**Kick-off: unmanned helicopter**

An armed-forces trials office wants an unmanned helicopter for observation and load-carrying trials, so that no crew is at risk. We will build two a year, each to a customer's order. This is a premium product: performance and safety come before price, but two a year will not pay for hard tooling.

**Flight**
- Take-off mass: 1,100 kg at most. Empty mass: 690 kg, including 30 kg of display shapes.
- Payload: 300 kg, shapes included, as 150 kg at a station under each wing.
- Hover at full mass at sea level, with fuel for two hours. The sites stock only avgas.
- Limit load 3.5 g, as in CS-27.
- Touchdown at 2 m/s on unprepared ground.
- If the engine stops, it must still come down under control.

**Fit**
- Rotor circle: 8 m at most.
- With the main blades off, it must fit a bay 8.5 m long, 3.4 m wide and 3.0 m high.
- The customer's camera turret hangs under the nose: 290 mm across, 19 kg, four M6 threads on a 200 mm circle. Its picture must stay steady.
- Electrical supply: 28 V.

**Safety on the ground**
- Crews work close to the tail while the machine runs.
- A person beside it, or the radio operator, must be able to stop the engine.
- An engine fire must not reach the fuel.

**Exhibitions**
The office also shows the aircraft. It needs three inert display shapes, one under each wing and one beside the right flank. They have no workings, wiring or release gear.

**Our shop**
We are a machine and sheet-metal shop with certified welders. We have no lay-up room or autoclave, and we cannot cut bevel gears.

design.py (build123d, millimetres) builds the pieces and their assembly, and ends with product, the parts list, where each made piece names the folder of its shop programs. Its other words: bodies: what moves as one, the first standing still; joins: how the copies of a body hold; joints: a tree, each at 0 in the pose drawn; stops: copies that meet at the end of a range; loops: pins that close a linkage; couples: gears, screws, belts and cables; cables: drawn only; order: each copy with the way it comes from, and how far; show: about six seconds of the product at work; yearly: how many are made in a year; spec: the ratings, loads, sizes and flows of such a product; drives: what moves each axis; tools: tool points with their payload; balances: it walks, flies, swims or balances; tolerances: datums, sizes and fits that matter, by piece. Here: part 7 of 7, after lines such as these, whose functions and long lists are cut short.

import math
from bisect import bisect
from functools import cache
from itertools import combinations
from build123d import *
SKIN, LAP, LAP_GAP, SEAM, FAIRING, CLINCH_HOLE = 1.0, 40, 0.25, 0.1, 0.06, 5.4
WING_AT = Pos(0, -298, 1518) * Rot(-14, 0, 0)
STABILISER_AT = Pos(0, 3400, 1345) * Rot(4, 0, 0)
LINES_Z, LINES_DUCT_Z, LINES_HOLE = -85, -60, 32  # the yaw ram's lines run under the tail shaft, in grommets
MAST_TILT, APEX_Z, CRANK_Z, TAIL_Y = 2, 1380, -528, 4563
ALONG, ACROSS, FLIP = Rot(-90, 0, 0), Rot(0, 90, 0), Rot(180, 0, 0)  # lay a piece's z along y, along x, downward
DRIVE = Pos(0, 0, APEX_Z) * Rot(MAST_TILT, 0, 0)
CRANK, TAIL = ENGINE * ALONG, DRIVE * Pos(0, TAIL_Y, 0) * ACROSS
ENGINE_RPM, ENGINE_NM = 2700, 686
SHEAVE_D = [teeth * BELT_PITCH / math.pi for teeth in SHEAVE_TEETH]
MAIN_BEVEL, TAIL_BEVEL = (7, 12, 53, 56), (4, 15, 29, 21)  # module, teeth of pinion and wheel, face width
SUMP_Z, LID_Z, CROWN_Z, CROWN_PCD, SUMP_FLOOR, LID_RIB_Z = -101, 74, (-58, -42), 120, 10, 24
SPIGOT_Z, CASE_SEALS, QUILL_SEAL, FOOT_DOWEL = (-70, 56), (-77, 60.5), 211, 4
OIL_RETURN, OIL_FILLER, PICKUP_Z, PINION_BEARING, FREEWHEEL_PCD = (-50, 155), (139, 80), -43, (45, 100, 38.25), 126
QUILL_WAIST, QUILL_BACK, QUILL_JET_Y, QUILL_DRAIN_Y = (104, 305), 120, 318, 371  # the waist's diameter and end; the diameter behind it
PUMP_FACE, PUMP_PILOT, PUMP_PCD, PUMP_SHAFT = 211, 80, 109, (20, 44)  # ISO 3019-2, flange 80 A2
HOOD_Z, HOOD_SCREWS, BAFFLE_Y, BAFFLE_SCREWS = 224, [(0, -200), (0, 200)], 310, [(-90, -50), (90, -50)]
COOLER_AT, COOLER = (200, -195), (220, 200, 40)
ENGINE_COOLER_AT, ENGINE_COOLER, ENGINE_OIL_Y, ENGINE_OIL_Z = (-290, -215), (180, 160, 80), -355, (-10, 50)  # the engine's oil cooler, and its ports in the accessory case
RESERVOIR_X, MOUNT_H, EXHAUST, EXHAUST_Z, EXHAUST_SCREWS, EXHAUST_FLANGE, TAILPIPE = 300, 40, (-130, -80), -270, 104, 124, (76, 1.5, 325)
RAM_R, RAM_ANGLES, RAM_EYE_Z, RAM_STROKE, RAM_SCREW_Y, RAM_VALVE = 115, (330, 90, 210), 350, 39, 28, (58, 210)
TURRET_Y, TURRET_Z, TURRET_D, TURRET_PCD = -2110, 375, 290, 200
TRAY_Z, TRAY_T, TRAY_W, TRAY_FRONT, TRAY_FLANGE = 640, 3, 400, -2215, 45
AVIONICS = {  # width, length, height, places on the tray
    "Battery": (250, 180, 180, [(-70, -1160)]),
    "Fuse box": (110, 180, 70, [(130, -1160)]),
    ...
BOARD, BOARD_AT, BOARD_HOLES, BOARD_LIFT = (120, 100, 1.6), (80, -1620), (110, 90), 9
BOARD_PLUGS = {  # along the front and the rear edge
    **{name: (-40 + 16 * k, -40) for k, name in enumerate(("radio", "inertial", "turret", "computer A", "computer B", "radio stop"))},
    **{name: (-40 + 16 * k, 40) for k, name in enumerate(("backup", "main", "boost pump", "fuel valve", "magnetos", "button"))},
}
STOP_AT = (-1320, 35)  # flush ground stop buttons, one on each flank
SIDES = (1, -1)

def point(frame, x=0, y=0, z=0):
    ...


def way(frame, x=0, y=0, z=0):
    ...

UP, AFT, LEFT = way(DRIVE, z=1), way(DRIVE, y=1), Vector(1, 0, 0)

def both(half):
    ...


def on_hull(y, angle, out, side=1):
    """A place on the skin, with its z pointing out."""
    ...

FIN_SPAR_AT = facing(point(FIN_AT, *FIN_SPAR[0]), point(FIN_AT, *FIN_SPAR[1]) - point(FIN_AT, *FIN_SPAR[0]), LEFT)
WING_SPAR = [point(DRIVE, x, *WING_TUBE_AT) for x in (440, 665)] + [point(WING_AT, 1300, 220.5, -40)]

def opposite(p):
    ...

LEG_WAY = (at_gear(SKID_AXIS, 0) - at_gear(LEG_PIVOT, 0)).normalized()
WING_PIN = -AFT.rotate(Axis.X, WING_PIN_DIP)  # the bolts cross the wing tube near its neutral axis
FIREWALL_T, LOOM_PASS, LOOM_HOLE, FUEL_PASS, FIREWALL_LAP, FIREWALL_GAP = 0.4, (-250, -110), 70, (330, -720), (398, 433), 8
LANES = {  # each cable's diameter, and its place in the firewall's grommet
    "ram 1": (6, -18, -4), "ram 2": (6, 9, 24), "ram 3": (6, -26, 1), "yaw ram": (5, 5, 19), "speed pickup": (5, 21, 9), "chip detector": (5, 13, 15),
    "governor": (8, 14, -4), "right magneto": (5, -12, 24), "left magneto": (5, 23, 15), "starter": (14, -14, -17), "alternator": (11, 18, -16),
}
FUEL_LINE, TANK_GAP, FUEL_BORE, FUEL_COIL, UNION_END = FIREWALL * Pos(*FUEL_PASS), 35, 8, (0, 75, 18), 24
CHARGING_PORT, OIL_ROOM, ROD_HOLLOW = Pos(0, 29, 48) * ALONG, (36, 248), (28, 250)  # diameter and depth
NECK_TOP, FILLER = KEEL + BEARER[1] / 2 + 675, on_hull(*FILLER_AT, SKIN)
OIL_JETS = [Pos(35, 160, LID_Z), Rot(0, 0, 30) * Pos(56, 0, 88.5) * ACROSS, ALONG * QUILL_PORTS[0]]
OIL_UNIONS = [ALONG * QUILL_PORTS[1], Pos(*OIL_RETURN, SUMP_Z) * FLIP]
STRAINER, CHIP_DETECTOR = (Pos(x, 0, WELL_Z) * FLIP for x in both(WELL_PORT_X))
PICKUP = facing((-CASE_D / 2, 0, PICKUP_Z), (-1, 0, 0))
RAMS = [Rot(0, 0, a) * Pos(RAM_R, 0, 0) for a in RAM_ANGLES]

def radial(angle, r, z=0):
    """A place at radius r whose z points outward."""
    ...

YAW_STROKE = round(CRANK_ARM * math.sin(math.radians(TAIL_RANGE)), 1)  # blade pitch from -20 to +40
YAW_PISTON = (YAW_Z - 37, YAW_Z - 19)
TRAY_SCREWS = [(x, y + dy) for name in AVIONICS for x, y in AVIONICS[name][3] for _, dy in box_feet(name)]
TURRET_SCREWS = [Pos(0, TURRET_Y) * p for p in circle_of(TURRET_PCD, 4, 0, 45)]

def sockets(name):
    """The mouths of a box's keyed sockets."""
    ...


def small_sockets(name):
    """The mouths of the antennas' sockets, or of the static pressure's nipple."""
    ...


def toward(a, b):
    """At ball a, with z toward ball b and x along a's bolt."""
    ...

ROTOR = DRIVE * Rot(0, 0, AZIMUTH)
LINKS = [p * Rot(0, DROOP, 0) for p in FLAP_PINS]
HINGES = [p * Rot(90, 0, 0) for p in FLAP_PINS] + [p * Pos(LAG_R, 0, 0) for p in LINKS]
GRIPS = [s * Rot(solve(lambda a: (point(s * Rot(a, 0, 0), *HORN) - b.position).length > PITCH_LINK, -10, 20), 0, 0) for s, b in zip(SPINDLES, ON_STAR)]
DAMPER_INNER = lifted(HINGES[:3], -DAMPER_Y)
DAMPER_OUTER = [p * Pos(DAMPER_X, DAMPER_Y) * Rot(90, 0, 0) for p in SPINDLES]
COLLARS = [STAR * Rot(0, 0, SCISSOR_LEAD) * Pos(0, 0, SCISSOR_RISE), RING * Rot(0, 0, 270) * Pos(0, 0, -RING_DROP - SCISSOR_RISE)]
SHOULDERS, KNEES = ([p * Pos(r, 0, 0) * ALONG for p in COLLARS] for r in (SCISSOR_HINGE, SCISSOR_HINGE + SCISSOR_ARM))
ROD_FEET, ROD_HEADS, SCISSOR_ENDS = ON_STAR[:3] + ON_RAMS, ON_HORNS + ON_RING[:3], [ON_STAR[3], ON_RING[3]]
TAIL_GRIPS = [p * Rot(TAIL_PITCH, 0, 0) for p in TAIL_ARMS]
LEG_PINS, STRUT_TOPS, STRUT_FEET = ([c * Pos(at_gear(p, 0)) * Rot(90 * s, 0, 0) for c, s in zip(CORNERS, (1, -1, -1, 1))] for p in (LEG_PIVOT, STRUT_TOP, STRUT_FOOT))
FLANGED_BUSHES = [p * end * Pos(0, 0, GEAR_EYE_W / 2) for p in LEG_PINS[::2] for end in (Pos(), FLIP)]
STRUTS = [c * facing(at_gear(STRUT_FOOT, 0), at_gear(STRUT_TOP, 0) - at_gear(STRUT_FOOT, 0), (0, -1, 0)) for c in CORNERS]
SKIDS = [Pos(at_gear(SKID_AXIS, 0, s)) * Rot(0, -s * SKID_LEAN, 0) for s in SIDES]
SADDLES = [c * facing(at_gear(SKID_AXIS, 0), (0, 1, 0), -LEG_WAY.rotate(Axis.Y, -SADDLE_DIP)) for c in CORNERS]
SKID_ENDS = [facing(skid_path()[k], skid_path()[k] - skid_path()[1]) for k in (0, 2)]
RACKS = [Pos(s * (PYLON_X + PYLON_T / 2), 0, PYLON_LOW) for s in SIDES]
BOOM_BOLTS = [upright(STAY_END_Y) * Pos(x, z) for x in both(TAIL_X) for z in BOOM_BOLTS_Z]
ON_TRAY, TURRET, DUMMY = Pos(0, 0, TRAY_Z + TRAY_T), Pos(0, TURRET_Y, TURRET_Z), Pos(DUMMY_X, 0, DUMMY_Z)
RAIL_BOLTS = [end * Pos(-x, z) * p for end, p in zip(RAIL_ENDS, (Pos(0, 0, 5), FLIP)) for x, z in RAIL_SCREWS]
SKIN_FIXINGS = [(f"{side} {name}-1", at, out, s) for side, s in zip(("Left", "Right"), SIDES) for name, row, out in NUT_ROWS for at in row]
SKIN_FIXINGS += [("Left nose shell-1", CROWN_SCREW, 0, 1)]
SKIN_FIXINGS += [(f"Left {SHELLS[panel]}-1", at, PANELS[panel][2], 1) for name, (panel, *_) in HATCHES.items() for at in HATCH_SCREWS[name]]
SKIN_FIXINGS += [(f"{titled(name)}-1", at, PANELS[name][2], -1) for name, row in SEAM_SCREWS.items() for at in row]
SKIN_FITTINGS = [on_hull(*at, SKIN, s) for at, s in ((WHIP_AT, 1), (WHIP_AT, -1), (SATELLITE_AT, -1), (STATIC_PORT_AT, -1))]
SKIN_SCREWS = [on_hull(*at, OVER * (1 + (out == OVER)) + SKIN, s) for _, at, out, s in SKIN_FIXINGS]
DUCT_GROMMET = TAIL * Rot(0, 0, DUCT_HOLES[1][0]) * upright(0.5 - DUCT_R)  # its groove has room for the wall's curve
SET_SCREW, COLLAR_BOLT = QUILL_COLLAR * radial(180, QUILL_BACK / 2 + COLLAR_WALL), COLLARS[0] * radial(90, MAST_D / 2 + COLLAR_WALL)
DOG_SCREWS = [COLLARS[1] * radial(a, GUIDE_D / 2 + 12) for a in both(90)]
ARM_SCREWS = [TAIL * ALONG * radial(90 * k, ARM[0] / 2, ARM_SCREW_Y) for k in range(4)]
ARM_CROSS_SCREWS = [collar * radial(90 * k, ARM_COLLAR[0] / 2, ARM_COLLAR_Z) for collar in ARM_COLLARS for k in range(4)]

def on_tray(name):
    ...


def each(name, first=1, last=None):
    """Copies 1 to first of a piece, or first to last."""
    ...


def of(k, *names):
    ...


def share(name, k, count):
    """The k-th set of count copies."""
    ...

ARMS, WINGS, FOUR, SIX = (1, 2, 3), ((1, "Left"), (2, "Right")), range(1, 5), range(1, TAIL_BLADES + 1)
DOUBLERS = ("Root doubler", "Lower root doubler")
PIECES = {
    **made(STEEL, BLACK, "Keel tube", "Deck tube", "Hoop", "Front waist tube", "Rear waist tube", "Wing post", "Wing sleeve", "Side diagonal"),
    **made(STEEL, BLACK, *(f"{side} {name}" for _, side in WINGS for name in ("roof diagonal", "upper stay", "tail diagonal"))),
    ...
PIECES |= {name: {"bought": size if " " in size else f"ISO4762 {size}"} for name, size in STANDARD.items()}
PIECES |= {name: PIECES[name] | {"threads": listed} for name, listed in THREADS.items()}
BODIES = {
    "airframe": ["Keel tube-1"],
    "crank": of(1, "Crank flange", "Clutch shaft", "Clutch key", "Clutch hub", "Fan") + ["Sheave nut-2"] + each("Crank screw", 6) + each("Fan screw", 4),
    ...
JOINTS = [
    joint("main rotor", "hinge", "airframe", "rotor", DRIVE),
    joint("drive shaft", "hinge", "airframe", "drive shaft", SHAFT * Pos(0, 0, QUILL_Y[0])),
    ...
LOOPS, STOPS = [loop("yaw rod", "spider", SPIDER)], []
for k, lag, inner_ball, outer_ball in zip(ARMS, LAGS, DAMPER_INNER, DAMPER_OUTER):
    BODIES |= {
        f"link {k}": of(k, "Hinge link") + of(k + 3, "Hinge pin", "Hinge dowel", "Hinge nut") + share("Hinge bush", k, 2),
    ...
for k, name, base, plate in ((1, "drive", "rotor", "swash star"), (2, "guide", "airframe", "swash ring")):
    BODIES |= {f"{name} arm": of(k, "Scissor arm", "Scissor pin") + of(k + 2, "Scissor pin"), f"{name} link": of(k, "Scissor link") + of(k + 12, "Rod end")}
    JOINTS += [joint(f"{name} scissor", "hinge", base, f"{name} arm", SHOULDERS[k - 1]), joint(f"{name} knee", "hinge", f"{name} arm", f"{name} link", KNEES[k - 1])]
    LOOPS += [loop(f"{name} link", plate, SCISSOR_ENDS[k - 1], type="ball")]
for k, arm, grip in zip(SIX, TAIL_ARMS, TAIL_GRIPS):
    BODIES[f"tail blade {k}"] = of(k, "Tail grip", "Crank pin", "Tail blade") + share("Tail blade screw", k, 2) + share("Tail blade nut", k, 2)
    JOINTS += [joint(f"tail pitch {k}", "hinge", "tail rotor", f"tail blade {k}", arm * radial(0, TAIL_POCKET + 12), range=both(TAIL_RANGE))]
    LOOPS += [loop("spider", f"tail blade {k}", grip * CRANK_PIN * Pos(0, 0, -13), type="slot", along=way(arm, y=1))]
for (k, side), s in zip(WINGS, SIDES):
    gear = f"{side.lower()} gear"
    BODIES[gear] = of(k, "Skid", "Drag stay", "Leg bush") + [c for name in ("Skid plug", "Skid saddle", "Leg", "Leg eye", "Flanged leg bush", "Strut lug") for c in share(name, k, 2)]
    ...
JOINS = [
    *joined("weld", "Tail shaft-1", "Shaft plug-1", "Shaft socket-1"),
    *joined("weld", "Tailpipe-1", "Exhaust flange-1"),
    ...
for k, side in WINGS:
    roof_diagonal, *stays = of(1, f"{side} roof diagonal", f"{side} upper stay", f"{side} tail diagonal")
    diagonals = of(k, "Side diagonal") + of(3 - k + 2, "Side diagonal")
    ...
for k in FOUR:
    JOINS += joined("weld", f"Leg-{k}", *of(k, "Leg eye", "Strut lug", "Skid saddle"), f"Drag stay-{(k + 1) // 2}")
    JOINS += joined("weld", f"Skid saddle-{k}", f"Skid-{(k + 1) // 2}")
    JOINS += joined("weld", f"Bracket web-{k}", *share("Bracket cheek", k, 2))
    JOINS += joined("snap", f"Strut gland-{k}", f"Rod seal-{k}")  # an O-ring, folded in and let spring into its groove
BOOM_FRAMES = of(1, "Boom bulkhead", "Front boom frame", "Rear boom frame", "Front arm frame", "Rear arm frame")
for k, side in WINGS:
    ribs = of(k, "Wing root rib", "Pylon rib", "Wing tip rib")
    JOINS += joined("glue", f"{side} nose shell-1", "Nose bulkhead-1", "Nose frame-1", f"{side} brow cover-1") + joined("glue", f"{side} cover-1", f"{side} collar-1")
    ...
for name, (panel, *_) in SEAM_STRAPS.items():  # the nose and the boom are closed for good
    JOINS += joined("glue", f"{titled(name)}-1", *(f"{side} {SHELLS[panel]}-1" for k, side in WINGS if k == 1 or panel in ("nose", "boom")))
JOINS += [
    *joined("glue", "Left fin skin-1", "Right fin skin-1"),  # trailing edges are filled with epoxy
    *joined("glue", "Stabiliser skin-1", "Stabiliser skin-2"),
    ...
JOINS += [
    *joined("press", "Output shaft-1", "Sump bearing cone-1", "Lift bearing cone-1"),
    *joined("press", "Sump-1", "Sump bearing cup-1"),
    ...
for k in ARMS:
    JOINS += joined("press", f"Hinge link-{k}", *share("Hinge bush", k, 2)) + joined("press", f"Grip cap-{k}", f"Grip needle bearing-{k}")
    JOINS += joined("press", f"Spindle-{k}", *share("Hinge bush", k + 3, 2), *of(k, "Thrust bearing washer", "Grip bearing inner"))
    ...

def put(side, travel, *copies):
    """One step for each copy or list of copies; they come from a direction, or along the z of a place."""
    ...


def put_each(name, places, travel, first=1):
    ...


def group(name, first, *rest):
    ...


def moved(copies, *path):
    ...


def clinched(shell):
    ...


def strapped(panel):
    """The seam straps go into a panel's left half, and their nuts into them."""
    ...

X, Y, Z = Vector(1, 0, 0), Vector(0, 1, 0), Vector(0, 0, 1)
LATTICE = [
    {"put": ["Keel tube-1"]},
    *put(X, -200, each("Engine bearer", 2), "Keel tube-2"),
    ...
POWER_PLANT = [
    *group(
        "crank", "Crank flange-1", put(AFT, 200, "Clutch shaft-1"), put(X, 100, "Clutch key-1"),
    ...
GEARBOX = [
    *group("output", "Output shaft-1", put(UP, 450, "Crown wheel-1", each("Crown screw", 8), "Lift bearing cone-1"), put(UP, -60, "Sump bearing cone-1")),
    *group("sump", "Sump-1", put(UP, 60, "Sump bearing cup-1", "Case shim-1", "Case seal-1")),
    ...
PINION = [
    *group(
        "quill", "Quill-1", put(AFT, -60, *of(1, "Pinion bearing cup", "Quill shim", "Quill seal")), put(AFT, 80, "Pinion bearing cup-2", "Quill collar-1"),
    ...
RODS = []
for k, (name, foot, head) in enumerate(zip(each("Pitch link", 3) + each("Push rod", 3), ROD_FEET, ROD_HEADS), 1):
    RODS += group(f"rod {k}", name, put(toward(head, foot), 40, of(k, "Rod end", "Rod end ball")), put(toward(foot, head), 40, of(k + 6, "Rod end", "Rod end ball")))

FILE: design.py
SWASHPLATE = [
    *group("pyramid", "Mast support-1", put(UP, -200, each("Support web", 2))),
    *group("support", "Swash guide-1", put(UP, -60, of(1, "Mast bearing inner", "Mast bearing outer"), "@pyramid", each("Guide screw", 4))),
    *put(UP, 400, "Mast-1"),
    *put(way(ROTOR, x=1), 150, each("Mast bolt", 3)),
    *put(way(ROTOR, x=1), -25, each("Mast bolt nut", 3)),
    # The support slides down the bolted mast and takes its place from it; the shims are peeled to the gaps under its feet
    *put(UP, 800, each("Support shim", 4), "@support", each("Support washer", 4), each("Module bolt", 4), "Guide collar-1"),
    *put(UP, -40, each("Module nut", 4)),
    *put_each("Guide collar screw", DOG_SCREWS, 30),
    *group("star", "Swash star-1", put(UP, 60, of(1, "Swash bearing inner", "Swash bearing outer"), "Star retainer-1", each("Retainer screw", 5, 8))),
    *group("swashplate", "Swash ring-1", put(UP, 100, of(1, "Swash ball", "Swash ball race"), "@star", "Ring retainer-1", each("Retainer screw", 4))),
    *RODS,
    *put(UP, 900, "@rod 4", "@rod 5", "@rod 6", "@swashplate", "Mast boot-1", "Drive collar-1"),
    *put(COLLAR_BOLT, 120, "Drive collar bolt-1"),
    *put(COLLAR_BOLT, -30, "Drive collar nut-1"),
]
for k in (1, 2):
    SWASHPLATE += group(f"scissor {k}", f"Scissor link-{k}", put(toward(KNEES[k - 1], SCISSOR_ENDS[k - 1]), 40, of(k + 12, "Rod end", "Rod end ball")))
    SWASHPLATE += put(COLLARS[k - 1] * ACROSS, 150, f"Scissor arm-{k}", f"@scissor {k}", f"Ball screw-{k + 12}")
    SWASHPLATE += put(KNEES[k - 1], 50, f"Scissor pin-{k}", f"Scissor pin-{k + 2}")
HEAD = put_each("Split cone", [ROTOR * radial(a, 0) for a in (0, 180)], 60) + put(UP, 150, "Hub-1", "Hub cone-1", "Mast nut-1", "Mast cap-1")
for k, link, grip in zip(ARMS, LINKS, GRIPS):
    out, lead = way(grip, x=1), way(grip, y=1)
    HEAD += group(f"cap {k}", f"Grip cap-{k}", put(out, 40, f"Grip needle bearing-{k}"))
    HEAD += group(
        f"arm {k}", f"Spindle-{k}", put_each("Hinge bush", (link, link * FLIP), 40, 2 * k + 5),
        put(out, 150, f"@cap {k}", *of(k, "Thrust bearing cage", "Thrust bearing washer", "Grip spacer"), of(k, "Grip bearing inner", "Grip bearing outer"), *of(k, "Spindle nut", "Grip")),
        put(out, -150, share("Grip screw", k, 4)), put(grip, 30, f"Grease cup-{k}"),
    )
    HEAD += group(f"link {k}", f"Hinge link-{k}", put_each("Hinge bush", (HINGES[k - 1], HINGES[k - 1] * FLIP), 40, 2 * k - 1))
    for part, hinge in ((f"@link {k}", k), (f"@arm {k}", k + 3)):
        HEAD += put(way(link, x=1), 150, part) + put(HINGES[hinge - 1], 130, *of(hinge, "Hinge dowel", "Hinge pin")) + put(HINGES[hinge - 1], -30, f"Hinge nut-{hinge}")
    HEAD += put(lead, 60, f"Pitch horn-{k}", share("Grip screw", k + 6, 2)) + put(DAMPER_OUTER[k - 1], 40, f"Damper post-{k}")
    HEAD += put(DAMPER_INNER[k - 1], 20, of(k, "Damper body", "Damper rod", "Damper ball") + of(k + 3, "Damper ball"))
    HEAD += put(DAMPER_INNER[k - 1], 50, f"Ball screw-{k + 14}") + put(DAMPER_OUTER[k - 1], 90, f"Damper screw-{k}")
for k, (foot, head) in enumerate(zip(ROD_FEET, ROD_HEADS), 1):
    HEAD += put(foot, 12, f"@rod {k}") * (k in ARMS) + put(foot, 50, f"Ball screw-{k}") + put(head, 50, f"Ball screw-{k + 6}")
TAIL_ROTOR = [
    *group(
        "tail input", "Tail quill-1", put(AFT, 60, of(1, "Tail bearing inner", "Tail bearing outer")), put(AFT, -60, of(1, "Tail rotor bearing inner", "Tail rotor bearing outer")),
        put(AFT, 180, "Tail gear-1"), put(AFT, -60, "Hinge nut-7"),
    ),
    *group("tail cover", "Tail cover-1", put(X, 40, of(2, "Tail bearing inner", "Tail bearing outer"))),
    *group("yaw ram", "Pitch rod-1", put(X, -60, of(1, "Yaw ram body", "Yaw piston"))),
    *group(
        "tail box", "Tail case-1", put(X, -260, of(2, "Tail rotor bearing inner", "Tail rotor bearing outer"), "Tail pinion-1", "@tail cover", "@yaw ram", each("Yaw ram screw", 4)),
        put(AFT, -150, "Tail shim-1", "@tail input", each("Tail quill screw", 4)), put(AFT, 40, "Grease plug-1"),
    ),
    *moved("@tail box", AFT * 110, X * 400),
    *put_each("Arm screw", ARM_SCREWS, 60),
    *(step for k, grip in zip(SIX, TAIL_GRIPS) for step in group(f"tail grip {k}", f"Tail grip-{k}", put(grip * ACROSS, -30, f"Crank pin-{k}"))),
    *group("spider", "Spider-1", put(X, 30, of(1, "Spider bearing inner", "Spider bearing outer"), "Spider retainer-1", each("Spider screw", 4), "Spider sleeve-2"), put(X, -30, "Spider sleeve-1")),
    *group(
        "tail hub", "Tail hub-1",
        *(moved(f"Tail bush-{k}", way(g, x=-30), X * 80) + put(X, 80, f"Tail thrust bearing-{k}") for k, g in zip(SIX, TAIL_GRIPS)),
        *(moved(f"@tail grip {k}", way(g, x=-70), X * 80) for k, g in zip(SIX, TAIL_GRIPS)),
        *(put(g * ACROSS, 80, f"Tail blade-{k}") + put(g, 60, share("Tail blade screw", k, 2)) + put(g, -60, share("Tail blade nut", k, 2)) for k, g in zip(SIX, TAIL_GRIPS)),
    ),
    *put(X, 200, "@tail hub", "Tail nut-1"),
    {"put": ["@spider"], "turn": {"at": TAIL.position, "axis": X, "angle": 30}, "from": X, "travel": 100},
    *put(X, 100, each("Spider pin", 2), "Lock nut-8", "Hub lid-1", each("Hub lid screw", 3)),
]
HANGER_UNITS = [put(Y, 40, of(k, "Hanger", "Hanger insert")) + put(Y, -40, share("Hanger screw", k, 2)) for k in ARMS]
TAIL_MODULE = [
    *group("boom frame 1", BOOM_FRAMES[0], HANGER_UNITS[0], put(Y, 100, each("Boom web", 2), each("Boom fitting", 4))),
    *group("boom frame 2", BOOM_FRAMES[1], HANGER_UNITS[1], put(Y, 40, "Line grommet-1")),
    *group("boom frame 3", BOOM_FRAMES[2], HANGER_UNITS[2], put(Y, 40, "Line grommet-2", "Stabiliser bearer-2")),
    *(step for k in (1, 2) for step in group(f"arm frame {k}", BOOM_FRAMES[k + 2], put(Y, -60, f"Arm collar-{k}"), put(Y, 60, share("Arm screw", k + 2, 6)))),
    *group("guard", "Tail guard-1", put(Y, -80, "Guard nut-2", "@arm frame 2", "Guard nut-1", "Line grommet-4")),
    *group(
        "duct", "Duct ring-1", put(Z, 80, "Fin foot-1"), put(DUCT_GROMMET, 80, "Duct grommet-1"), put(AFT, -450, "Tail arm-1"), put(AFT, -330, "@guard"),
        put(AFT, -100, "@arm frame 1", "Line grommet-3"), put_each("Arm screw", ARM_CROSS_SCREWS, 30, 5),
    ),
    *group("right boom", "Right boom shell-1", clinched("Right boom shell-1")),
    *group("fin", "Left fin skin-1", put(X, -100, of(1, "Fin rib", "Fin tip rib") + each("Nose rod", 3, 4), "Right fin skin-1")),
    *group(
        "stabiliser", "Stabiliser spar-1", put(X, -1000, *of(1, "Stabiliser rib", "Stabiliser tip")), put(X, 1000, *of(2, "Stabiliser rib", "Stabiliser tip")),
        put(STABILISER_AT, 100, "Stabiliser skin-1"), put(STABILISER_AT, -100, each("Stabiliser nose rod", 2), "Stabiliser skin-2"),
    ),
    *group("tail shaft", "Tail shaft-1", put(AFT, -60, "Shaft plug-1"), put(AFT, 50, "Shaft socket-1")),
    *group(
        "boom", "Left boom shell-1", clinched("Left boom shell-1"), strapped("boom"), put(X, -700, "@boom frame 1", "@boom frame 2", "@boom frame 3", "@duct"),
        moved("Guard frame-1", Z * 62, X * -400), put(X, -700, "Stabiliser bearer-1", "@right boom"),
        put(FIN_SPAR_AT, 1200, "Fin spar-1", "@fin"), put(X, 1500, "@stabiliser"), put(AFT, -3200, "@tail shaft"),
    ),
    *put(AFT, 900, "@boom"),
    *(step for k, bolt in enumerate(BOOM_BOLTS, 1) for step in moved(f"Boom bolt-{k}", Y * -68, X * 0.4 * bolt.position.X, Y * -30, X * 3 * bolt.position.X)),
    *put(X, 100, "Coupling bolt-1"),
    *put(X, -40, "Lock nut-7"),
    *TAIL_ROTOR,
]
NOSE_MODULE = [
    {"group": "turret", "steps": [{"put": of(1, "Turret base", "Turret yoke", "Turret ball")}, *put(Y, -60, of(1, "Thermal window", "Red window", "Camera window"))]},
    *group(
        "nose bay", "Nose bulkhead-1", put(Y, -600, "Tray-1", "Nose frame-1"), put(Z, -100, each("Standoff", 4)),
        put(Z, 700, [c for name, box in AVIONICS.items() for c in each(name, len(box[3]))], "Power board-1", each("Board screw", 4)),
        put(Z, -300, each("Tray screw", len(TRAY_SCREWS)), "@turret"), put(Z, 100, each("Tray screw", len(TRAY_SCREWS) + 1, len(TRAY_SCREWS) + len(TURRET_SCREWS))),
    ),
    *put(Y, -300, "@nose bay", each("Module bolt", 5, 8)),
    *put(Y, 25, each("Module nut", 5, 8)),
]
FITTINGS = [
    put(place, 30, copy) + put(place, -30, f"Fitting nut-{k}")
    for k, place, copy in zip(FOUR, SKIN_FITTINGS, each("Whip antenna", 2) + of(1, "Satellite antenna", "Static port"))
]
OUTSIDE = group(
    "shell 1", "Left nose shell-1", clinched("Left nose shell-1"), strapped("nose"), FITTINGS[0],
    put(on_hull(*STOP_AT, 0), 80, "Stop button-1"), put(on_hull(*STOP_AT, 0), -80, "Button nut-1"),
)
OUTSIDE += group(
    "shell 2", "Right nose shell-1", clinched("Right nose shell-1"), *FITTINGS[1:],
    put(on_hull(*STOP_AT, 0, -1), 80, "Stop button-2"), put(on_hull(*STOP_AT, 0, -1), -80, "Button nut-2"),
)
OUTSIDE += group("nose cap", "Left nose cap-1", strapped("cap"))
OUTSIDE += group("green dummy", "Green dummy-1", put(Y, -400, "Dummy former-1", "Dummy nose-1"), put(Y, 500, "Dummy former-2", "Dummy tail-1"))
for (k, side), s in zip(WINGS, SIDES):
    spar = (Vector if s > 0 else opposite)(WING_SPAR[2] - WING_SPAR[1]).normalized()
    OUTSIDE += group(f"cover {k}", f"{side} cover-1", put(Z, 200, f"{side} collar-1"), clinched(f"{side} cover-1"), strapped("cover") * (s > 0))
    OUTSIDE += group(f"belly {k}", f"{side} belly strap-1", clinched(f"{side} belly strap-1"), put(X, s * 700, f"{side} belly-1"), strapped("belly") * (s > 0))
    OUTSIDE += put(X, s * 800, f"@shell {k}", "@nose cap" if s > 0 else "Right nose cap-1", f"@belly {k}", f"@cover {k}")
    OUTSIDE += put((s, -1, 2), 100, f"{side} brow cover-1")
    OUTSIDE += (put(X, 800, *of(1, "Nose hatch", "Service door", "Front boom lid", "Rear boom lid")) + put(FILLER, 30, "Filler grommet-1")) * (s > 0)
    OUTSIDE += [step for n, fixing in enumerate(SKIN_FIXINGS) if fixing[-1] == s for step in put(SKIN_SCREWS[n], 40, f"Skin screw-{n + 1}")]
    OUTSIDE += group(f"pylon {k}", f"Pylon-{k}", put(X, 50, f"Pylon side-{k}"))
    for c in (2 * k - 1, 2 * k):
        OUTSIDE += group(f"bracket {c}", f"Bracket web-{c}", put(X, s * 200, share("Bracket cheek", c, 2))) + put(X, s * 300, f"@bracket {c}", share("Bracket screw", c, 2))
        OUTSIDE += group(f"gland {c}", f"Strut gland-{c}", put(STRUTS[c - 1], -40, *of(c, "Rod seal", "Gland seal")))
        OUTSIDE += group(f"piston {c}", f"Strut rod-{c}", put(STRUTS[c - 1], -40, f"Strut orifice-{c}"))
        OUTSIDE += group(
            f"strut {c}", f"Strut barrel-{c}", put(STRUTS[c - 1], 250, f"@piston {c}", f"@gland {c}", f"Strut eye-{c}"), put(STRUTS[c - 1] * CHARGING_PORT, 30, f"Charging valve-{c}")
        )
    down_leg = Vector(s * LEG_WAY.X, 0, LEG_WAY.Z)
    OUTSIDE += group(
        f"skid {k}", f"Skid-{k}", put(way(SADDLES[2 * k - 1], x=1), 100, share("Skid saddle", k, 2)),
        put(down_leg, -700, share("Leg", k, 2), f"Drag stay-{k}", share("Leg eye", k, 2)), put(Z, 300, share("Strut lug", k, 2)),
        put(Y, 80, f"Leg bush-{k}"), put_each("Flanged leg bush", FLANGED_BUSHES[2 * k - 2 : 2 * k], 40, 2 * k - 1),
        put_each("Skid plug", [SKIDS[k - 1] * p for p in SKID_ENDS], 60, 2 * k - 1),
    )
    OUTSIDE += put(X, s * 400, f"@skid {k}") + put((s, 0, 0.8), 300, f"@strut {2 * k - 1}", f"@strut {2 * k}")
    OUTSIDE += group(
        f"wing {k}", f"{side} wing spar-1", put(spar, 800, f"Pylon rib-{k}"), moved(f"Wing root rib-{k}", spar * -38, X * -s * 300), put(WING_AT, -200, f"{side} wing bottom-1"),
        put(Z, -200, f"@pylon {k}"), put(X, s * 80, share("Pylon bolt", k, 2)), put(X, -s * 30, share("Lock nut", k + 1, 2)), put(WING_AT, 200, of(k, "Wing tip rib", "Nose rod"), f"{side} wing top-1"),
    )
    OUTSIDE += put(X, s * 400, f"@wing {k}") + put(WING_PIN, 160, f"Wing bolt-{k}") + put(WING_PIN, -100, f"Lock nut-{k}")
    OUTSIDE += put(Z, -250, f"Hanger bar-{k}", share("Bar screw", k, 2), ("@green dummy", "Blue dummy-1")[k - 1], share("Dummy screw", k, 2))
OUTSIDE += [
    *group("tailpipe", "Tailpipe-1", put(UP, 60, "Exhaust flange-1")),
    *put(UP, -350, "@tailpipe", each("Exhaust screw", 2)),
    *group(
        "side dummy", "Side rail-1", put(Y, -60, "Front rail plate-1"), put(Y, 60, "Rear rail plate-1"), put(Z, 100, each("Rail sleeve", 4), each("Cradle", 2)), put(Z, -100, each("Cradle screw", 4)),
        put(Z, 300, *of(1, "Dummy body", "Dummy hump", "Dummy box")), put(X, 50, "Dummy plate-1"), put(Y, -100, each("Dummy rod", 4), "Dummy tip-1"),
    ),
    *put(X, -600, "@side dummy"),
    *put(Y, -40, each("Rail screw", 2)),
    *put(Y, 40, each("Rail screw", 3, 4)),
    *put_each("Lock nut", RAIL_BOLTS, -20, 9),
    *put_each("Gear pin", LEG_PINS + STRUT_TOPS + STRUT_FEET, 100),
    *put_each("Gear nut", LEG_PINS + STRUT_TOPS + STRUT_FEET, -30),
]
for k, grip in zip(ARMS, GRIPS):
    halves = [put(grip, s * 40, f"Blade skin-{n}", f"{doubler}-{k}") for n, doubler, s in zip((2 * k - 1, 2 * k), DOUBLERS, SIDES)]
    OUTSIDE += group(f"blade {k}", f"Main blade-{k}", put(grip, 40, f"Blade core-{k}"), *halves)
    OUTSIDE += put(grip * ACROSS, 200, f"@blade {k}") + put(grip, 120, share("Blade bolt", k, 2)) + put(grip, -40, share("Blade nut", k, 2))
ORDER = LATTICE + GEARBOX + POWER_PLANT + PINION + SWASHPLATE + HEAD + TAIL_MODULE + NOSE_MODULE + OUTSIDE


# ---------------------------------------------------------------- cables and hoses
def run(d, *corners, finish="black rubber"):
    """A line along the airframe: straight runs, joined by bends of four diameters or as wide as fit."""
    corners = [Vector(p) for p in corners]
    legs = [b - a for a, b in zip(corners, corners[1:])]
    room = [leg.length * (0.9 if k in (0, len(legs) - 1) else 0.48) for k, leg in enumerate(legs)]
    through = [(corners[0], legs[0])]
    for k, (corner, before, after) in enumerate(zip(corners[1:], legs, legs[1:])):
        setback = min(4 * d * max(math.tan(math.radians(before.get_angle(after) / 2)), 0.5), room[k], room[k + 1])
        through += [(corner - before.normalized() * setback, before), (corner + after.normalized() * setback, after)]
    return {"d": d, "finish": finish, "through": [["airframe", p, along.normalized()] for p, along in through + [(corners[-1], legs[-1])]]}


def socket(name, number, copy=0, aside=0):
    return point(on_tray(name)[copy], *sockets(name)[number]) + X * aside


def plug(name, aside=0):
    return point(ON_TRAY * Pos(*BOARD_AT, BOARD_LIFT + BOARD[2]), *BOARD_PLUGS[name]) + X * aside


def jumper(d, a, b, z):
    return run(d, a, (a.X, a.Y, z), (b.X, b.Y, z), b)


def aft(*corners):
    return [point(DRIVE, *p) for p in corners]


def loom(name, start, y, *corners, **finish):
    """From the nose bay over the tank, in its own lane through the grommet as far as y, and on through corners."""
    d, *lane = LANES[name]
    x, z = (centre + offset for centre, offset in zip(LOOM_PASS, lane))
    return run(d, start, (start.X, start.Y, 960), *aft((x, -1080, z), (x, y, z), *corners), **finish)


def to_tail(x, z):
    """Corners through the boom's grommets, over the stabiliser and under the arm to the yaw ram's valve."""
    spine = [(-40, 1250, -150), (0, 2200, LINES_Z), (0, 4070, LINES_Z), (0, 4115, LINES_DUCT_Z), (0, 4330, LINES_DUCT_Z), (YAW_PISTON[0], 4470, -36), (YAW_PISTON[0], TAIL_Y - 16, -36)]
    return [(a + x, y, c + z) for a, y, c in spine]


def onto(x, y, z, height):
    return [(x, y, height), (x, y, z)]


def hose(d, *corners):
    return run(d, *aft(*corners), finish="stainless steel")


def lead(fitting, name, number, *corners):
    """From a fitting in the skin to a small socket."""
    end = point(on_tray(name)[0], *small_sockets(name)[number])
    return run(5, *(point(SKIN_FITTINGS[fitting], z=z) for z in (-16, -70)), *corners, end + Z * 230, end)


def fork(number, aside, height):
    """Computer B's branch of a ram's cable."""
    start, end = socket(COMPUTER, number, 1, aside) + Y * 8, socket(COMPUTER, number, 0, aside) + Z * height
    return run(4, start, start + Z * 30, start + Z * height + Y * 30, end + Y * 38, end + Y * 3)


VALVE_R, PORT_R, PORT_X, PORT_Z, COMPUTER = RAM_R + 40, RAM_R + RAM_VALVE[0], RESERVOIR_X - 45, SUMP_Z + FOOT_DOWEL + 15, "Flight computer"
VALVE_TOPS = [point(ram, VALVE_R - RAM_R, 0, RAM_VALVE[1]) for ram in RAMS]
VALVE_PORTS = [point(RAMS[0], 48, y, 130) for y in both(9)]  # under the left ram's valve
COOLER_Z, COOLER_ENDS = CRANK_Z + HOOD_Z + COOLER[2] / 2, [COOLER_AT[0] + x for x in both(COOLER[0] / 2)]
ACCESSORY_Z = CRANK_Z - 170  # the plugs of the engine's starter, alternator and governor
DRAIN_Y = COOLER_AT[1] + COOLER[1] / 2 - 20  # the cooler's hydraulic circuit
ENGINE_COOLER_PORTS = [point(Pos(*ENGINE_COOLER_AT, CRANK_Z + HOOD_Z), x, -ENGINE_COOLER[1] / 2, ENGINE_COOLER[2] / 2) for x in both(ENGINE_COOLER[0] / 2 - 13)]
OIL_FEEDS = [
    (385, -230, 145, [(360, 150, 145), *onto(*point(OIL_JETS[0], z=18), 145)]),
    (365, -200, 120, [(350, 120, 120), (150, 120, 120), point(OIL_JETS[1], z=50), point(OIL_JETS[1], z=18)]),
    (405, -260, 115, [(390, QUILL_JET_Y, 115), *onto(*point(OIL_JETS[2], z=18), 115)]),
]
RAM_SOCKETS = [(number, aside) for number in (2, 3) for aside in both(5)]
# Supply rails. Every cable carries its own return, and ends in a keyed plug.
#   Main, 28 V: the engine's alternator (70 A) and the starter battery. They meet in the fuse box beside the battery,
#     with the starter (200 A, own solenoid, fuse 250 A), the alternator (80 A) and the power board (15 A) behind its fuses.
#   Essential, 28 V, 10 A: main and backup battery through diodes on the power board, then a fuse for each load:
#     computers A and B 1.1 A each, radio 1.4 A, inertial unit 0.3 A, turret 2.9 A (drivers, encoders and slip ring inside it).
#   Run, 28 V, 2.5 A: from the essential rail through relay K1, to the boost pump (2 A) and the fuel valve (0.5 A).
#   The main rail keeps the backup battery charged through a diode and 22 ohms on the power board: 27.3 V, 0.3 A at most.
#   Hydraulic, 70 bar: the gearbox's pump and the engine's, each through a check valve and the reservoir's filter; a pressure and a return
#     hose to each ram. The gearbox's pump turns with the rotor, and alone gives all rams 8.6 L/min in autorotation.
#     Both pumps are pressure-compensated and give only what the rams take; the safety valve stays shut. Their standby loss and the
#     servo valves' leakage, 0.4 kW in all, leave by the case drains through the oil cooler's second circuit, with the oil about 20 K above the bay.
#   Engine oil: the engine's own pump and thermostat send it through the engine oil cooler and back, by two hoses.
# Drivers and inputs. The data bus links both computers, radio, inertial unit and turret.
#   Computers A and B: each has its own coil in the servo valve (40 mA), and its own track of the position sensor, of rams 1, 2 and 3 and
#     of the yaw ram; one cable to each ram, which forks above the computers.
#   Computer B: governor servo with the engine's gauges and start signal, speed pickup, chip detector, fuel gauge, one cable each.
#   Coaxial cables: both whips to the radio, the satellite antenna to the inertial unit.
# Stop. The buttons on both flanks and the radio's own stop contact lie in series with the coils of K1 and K2. When any one
#   opens, K1 shuts the valve on the tank and K2 earths both magnetos; the rotors freewheel under full control. There is no brake.
CABLES = [
    jumper(14, socket("Battery", 1), socket("Fuse box", 1), 900),
    jumper(8, socket("Fuse box", 0), plug("main"), 885),
    jumper(8, socket("Backup battery", 1), plug("backup"), 790),
    jumper(6, plug("computer A"), socket(COMPUTER, 0), 860),
    jumper(6, plug("computer B"), socket(COMPUTER, 1, 1), 780),
    jumper(6, plug("radio"), socket("Radio", 1, aside=-5), 760),
    jumper(5, plug("radio stop"), socket("Radio", 1, aside=5), 775),
    jumper(5, plug("inertial"), socket("Inertial unit", 1), 760),
    jumper(7, plug("turret"), Vector(6, TURRET_Y, TRAY_Z + 16), 800),
    jumper(5, socket(COMPUTER, 0, 1, -6), socket(COMPUTER, 1, aside=5), 770),
    jumper(5, socket(COMPUTER, 1, aside=-5), socket("Radio", 0, aside=-5), 830),
    jumper(5, socket("Radio", 0, aside=5), socket("Inertial unit", 0, aside=-5), 815),
    jumper(5, socket("Inertial unit", 0, aside=5), Vector(-6, TURRET_Y, TRAY_Z + 16), 750),
    run(6, plug("button"), plug("button") + Z * 200, point(on_hull(*STOP_AT, SKIN), z=-120), point(on_hull(*STOP_AT, SKIN), z=-40)),
    run(6, plug("button") - Y * 7, plug("button") - Y * 7 + Z * 500, *(point(on_hull(*STOP_AT, SKIN, -1), z=z) for z in (-120, -40))),  # over the looms to the right flank
    lead(0, "Radio", 1),
    lead(1, "Radio", 0),
    lead(2, "Inertial unit", 0, (-200, -960, 1420), (100, -1700, 950)),
    lead(3, COMPUTER, 0, (-330, -950, 1340)),
    *(fork(number, aside, 70 + 12 * k) for k, (number, aside) in enumerate(RAM_SOCKETS)),
    run(6, plug("boost pump"), plug("boost pump") + Z * 300, *aft((-60, -1080, -140), *onto(-60, -800, -180, -140))),
    run(5, socket(COMPUTER, 3, 1, 5), socket(COMPUTER, 3, 1, 5) + Z * 220, *aft((-40, -1080, -140), *onto(-40, -800, -180, -140))),  # fuel gauge
    loom("ram 1", socket(COMPUTER, 3, aside=5), -420, (-200, -330, 265), (VALVE_R, -250, 265), *onto(*VALVE_TOPS[0], 265)),
    loom("ram 2", socket(COMPUTER, 2, aside=5), -380, (-245, -280, 295), (-245, VALVE_R, 295), *onto(*VALVE_TOPS[1], 295)),
    loom("ram 3", socket(COMPUTER, 3, aside=-5), -400, (-222, -300, 280), *onto(*VALVE_TOPS[2], 280)),
    loom("yaw ram", socket(COMPUTER, 2, aside=-5), 330, *to_tail(0, 7)),
    loom("speed pickup", socket(COMPUTER, 2, 1, 5), -260, (-229, -200, PICKUP_Z), (-290, -100, PICKUP_Z), point(PICKUP, z=87), point(PICKUP, z=30)),
    loom("chip detector", socket(COMPUTER, 2, 1, -5), -400, (-200, -340, -222), *onto(*point(CHIP_DETECTOR, z=30), -222)),

    loom("governor", socket(COMPUTER, 3, 1, -5), -470, (-258, -470, ACCESSORY_Z), (-150, -410, ACCESSORY_Z), (-45, -410, ACCESSORY_Z)),
    run(5, plug("fuel valve"), plug("fuel valve") + Z * 300, *aft((-20, -1080, -140), (-20, -600, -140)), point(FUEL_LINE, 0, 570, FUEL_COIL[2]), point(FUEL_LINE, *FUEL_COIL)),
    loom("right magneto", plug("magnetos", -2.5), -460, *onto(-62, -460, CRANK_Z + 114, -330)),
    loom("left magneto", plug("magnetos", 2.5), -430, *onto(62, -430, CRANK_Z + 114, -330)),
    loom("starter", socket("Fuse box", 2), -380, (-320, -380, ACCESSORY_Z), (-320, 140, ACCESSORY_Z), (-180, 140, ACCESSORY_Z), finish="#a02018 plastic"),
    loom("alternator", socket("Fuse box", 3), -485, (360, -485, -300), (360, -485, ACCESSORY_Z), (330, 140, ACCESSORY_Z), (210, 140, ACCESSORY_Z), finish="#a02018 plastic"),
    run(12, point(FUEL_LINE, z=-UNION_END), *aft((FUEL_PASS[0], -400, FUEL_PASS[1]), (45, -400, FUEL_PASS[1])), finish="stainless steel"),  # fuel
    *(hose(12, (40, y, CRANK_Z - 50), (x, y, CRANK_Z - 50), (x, y, PORT_Z), (x, -125, PORT_Z)) for x, y in ((280, -400), (320, -440))),  # pump
    *(hose(12, (40, y, 0), (x, y, 0), (x, -210, PORT_Z), (x, -125, PORT_Z)) for x, y in ((264, -PUMP_FACE - 90), (300, -PUMP_FACE - 115))),  # gearbox pump
    hose(6, (20, -PUMP_FACE - 100, -44), (20, -PUMP_FACE - 100, -225), (55, DRAIN_Y - 8, COOLER_Z), (COOLER_ENDS[0], DRAIN_Y - 8, COOLER_Z)),  # the pumps' case drains
    hose(6, (0, -410, CRANK_Z - 10), (0, -410, -255), (-45, -300, -255), (-45, DRAIN_Y + 8, COOLER_Z), (COOLER_ENDS[0], DRAIN_Y + 8, COOLER_Z)),
    hose(8, (COOLER_ENDS[1], DRAIN_Y, COOLER_Z), (345, DRAIN_Y, COOLER_Z), *onto(RESERVOIR_X + 25, 0, SUMP_Z + FOOT_DOWEL, COOLER_Z)),
    hose(12, point(STRAINER, z=30), point(STRAINER, z=85), (-130, -PUMP_FACE - 55, -250), (-130, -PUMP_FACE - 55, 0), (-40, -PUMP_FACE - 55, 0)),  # oil
    hose(14, point(OIL_UNIONS[0], z=UNION_END), (0, QUILL_DRAIN_Y, -185), (-130, 345, -185), *onto(*point(OIL_UNIONS[1], z=UNION_END), -185)),  # back from the quill
    hose(10, (0, -PUMP_FACE - 55, -44), (0, -PUMP_FACE - 55, COOLER_Z), (COOLER_ENDS[0], -PUMP_FACE - 55, COOLER_Z)),
    *(hose(8, (COOLER_ENDS[1], y, COOLER_Z), (x, y, COOLER_Z), (x, 20, COOLER_Z), (x, 20, z), *rest) for x, y, z, rest in OIL_FEEDS),
    *(hose(16, p, (p.X, ENGINE_OIL_Y, p.Z), (p.X, ENGINE_OIL_Y, CRANK_Z + z), (-115, ENGINE_OIL_Y, CRANK_Z + z)) for p, z in zip(ENGINE_COOLER_PORTS, ENGINE_OIL_Z)),  # engine oil
    *(hose(8, (PORT_X, y, PORT_Z), (225, y, PORT_Z), (225, y, 100), *onto(x, y, z, 100)) for x, y, z in VALVE_PORTS),
    *(hose(8, (PORT_X, y, PORT_Z), (225, y, PORT_Z), (225, y, z), (130, 220, z), (0, 220, z), (0, PORT_R, z)) for y, z in ((50, 185), (70, 160))),
    *(hose(8, (PORT_X, y, PORT_Z), (225, y, PORT_Z), (225, y, z), (120, -160, z), (-120, -160, z), *(point(RAMS[2], 48, side, z) for side in (50, 19))) for y, z in ((-101, 185), (-113, 160))),
    *(hose(8, (RESERVOIR_X + x, 125, PORT_Z), (RESERVOIR_X + x, 560, PORT_Z), *to_tail(x, -4)) for x in both(6)),
]


MAIN_RATIO, TAIL_RATIO, BELT_RATIO = MAIN_BEVEL[2] / MAIN_BEVEL[1], TAIL_BEVEL[2] / TAIL_BEVEL[1], SHEAVE_D[1] / SHEAVE_D[0]
ROTOR_RPM = round(ENGINE_RPM / BELT_RATIO / MAIN_RATIO)
# Belt, gears and fan take 5 %, the tail rotor 8 % more; a hover at 1100 kg asks about 3030 N m
ROTOR_NM, ROTOR_PEAK = (round(left * ENGINE_NM * BELT_RATIO * MAIN_RATIO) for left in (0.87, 0.95))

product = {
    "name": "ILX-27 unmanned helicopter",
    "yearly": 2,
    "pieces": PIECES,
    "bodies": BODIES,
    "joins": JOINS,
    "joints": JOINTS,
    "loops": LOOPS,
    "stops": STOPS,
    "couples": [
        {"follows": "drive shaft", "drive": "main rotor", "ratio": MAIN_RATIO, "between": ["Pinion shaft-1", "Crown wheel-1"]},
        {"follows": "pump", "drive": "main rotor", "ratio": MAIN_RATIO, "between": ["Pump pinion-1", "Crown wheel-1"]},
        {"follows": "engine", "drive": "drive shaft", "between": ["Engine sheave-1", "Shaft sheave-1"], "belt": "Belt-1"},
        {"follows": "tail rotor", "drive": "drive shaft", "ratio": -TAIL_RATIO, "between": ["Tail pinion-1", "Tail gear-1"]},
    ],
    "drives": [
        {"joint": "main rotor", "by": ["Engine-1", "Crank flange-1"], "rated": ROTOR_NM, "peak": ROTOR_PEAK, "speed": 6 * ROTOR_RPM},
        *({"joint": f"ram {k}", "by": of(k, "Ram body", "Ram rod"), "rated": 2000, "peak": 2900, "speed": 2 * RAM_STROKE} for k in ARMS),
        {"joint": "yaw ram", "by": ["Yaw ram body-1", "Yaw piston-1"], "rated": 3000, "peak": 4300, "speed": 2 * YAW_STROKE},
        {"joint": "turret pan", "by": ["Turret base-1", "Turret yoke-1"], "rated": 3, "peak": 6, "speed": 60},
        {"joint": "turret tilt", "by": ["Turret yoke-1", "Turret ball-1"], "rated": 3, "peak": 6, "speed": 60},
    ],
    "tools": [{"on": f"Pylon-{k}", "at": rack.position, "payload_kg": 150} for k, rack in enumerate(RACKS, 1)],
    "balances": True,
    "tolerances": {
        "together": [  # they stay marked sets
            *map(list, combinations(("Grip", "Main blade", *DOUBLERS), 2)),  # the fitted bolts' holes are reamed with the bonded blade in its fork
            ["Gear case", "Sump"],  # the dowels' holes are reamed through both, screwed together; the sump's are then opened to a slip fit
        ],
    },
    "cables": CABLES,
    "order": ORDER,
    "show": [
        {"move": {"main rotor": 240, **{f"{name} {k}": to for name, to in (("ram", 4), ("flap", 10), ("lag", -2)) for k in ARMS}, "turret tilt": -30}, "seconds": 1.5},
        {"move": {"main rotor": 720, **{f"ram {k}": 15 for k in ARMS}, **{f"flap {k}": 17 for k in ARMS}, "yaw ram": 5}, "seconds": 1.5, "steady": True},
        {"move": {"main rotor": 1200, "ram 1": 2, "ram 2": 14, "ram 3": 8, "yaw ram": -4, "turret pan": 70, "turret tilt": -70}, "seconds": 1.5, "steady": True},
        {"move": {"main rotor": 1440, **{f"{name} {k}": 0 for name in ("ram", "flap", "lag") for k in ARMS}, "yaw ram": 0, "turret pan": 0, "turret tilt": 0}, "seconds": 1.5},
    ],
    "spec": {"grams": 690000, "volts": 28, "loads": [{"on": bar, "newtons": 1470, "way": (0, 0, -1)} for bar in each("Hanger bar", 2)]},
}
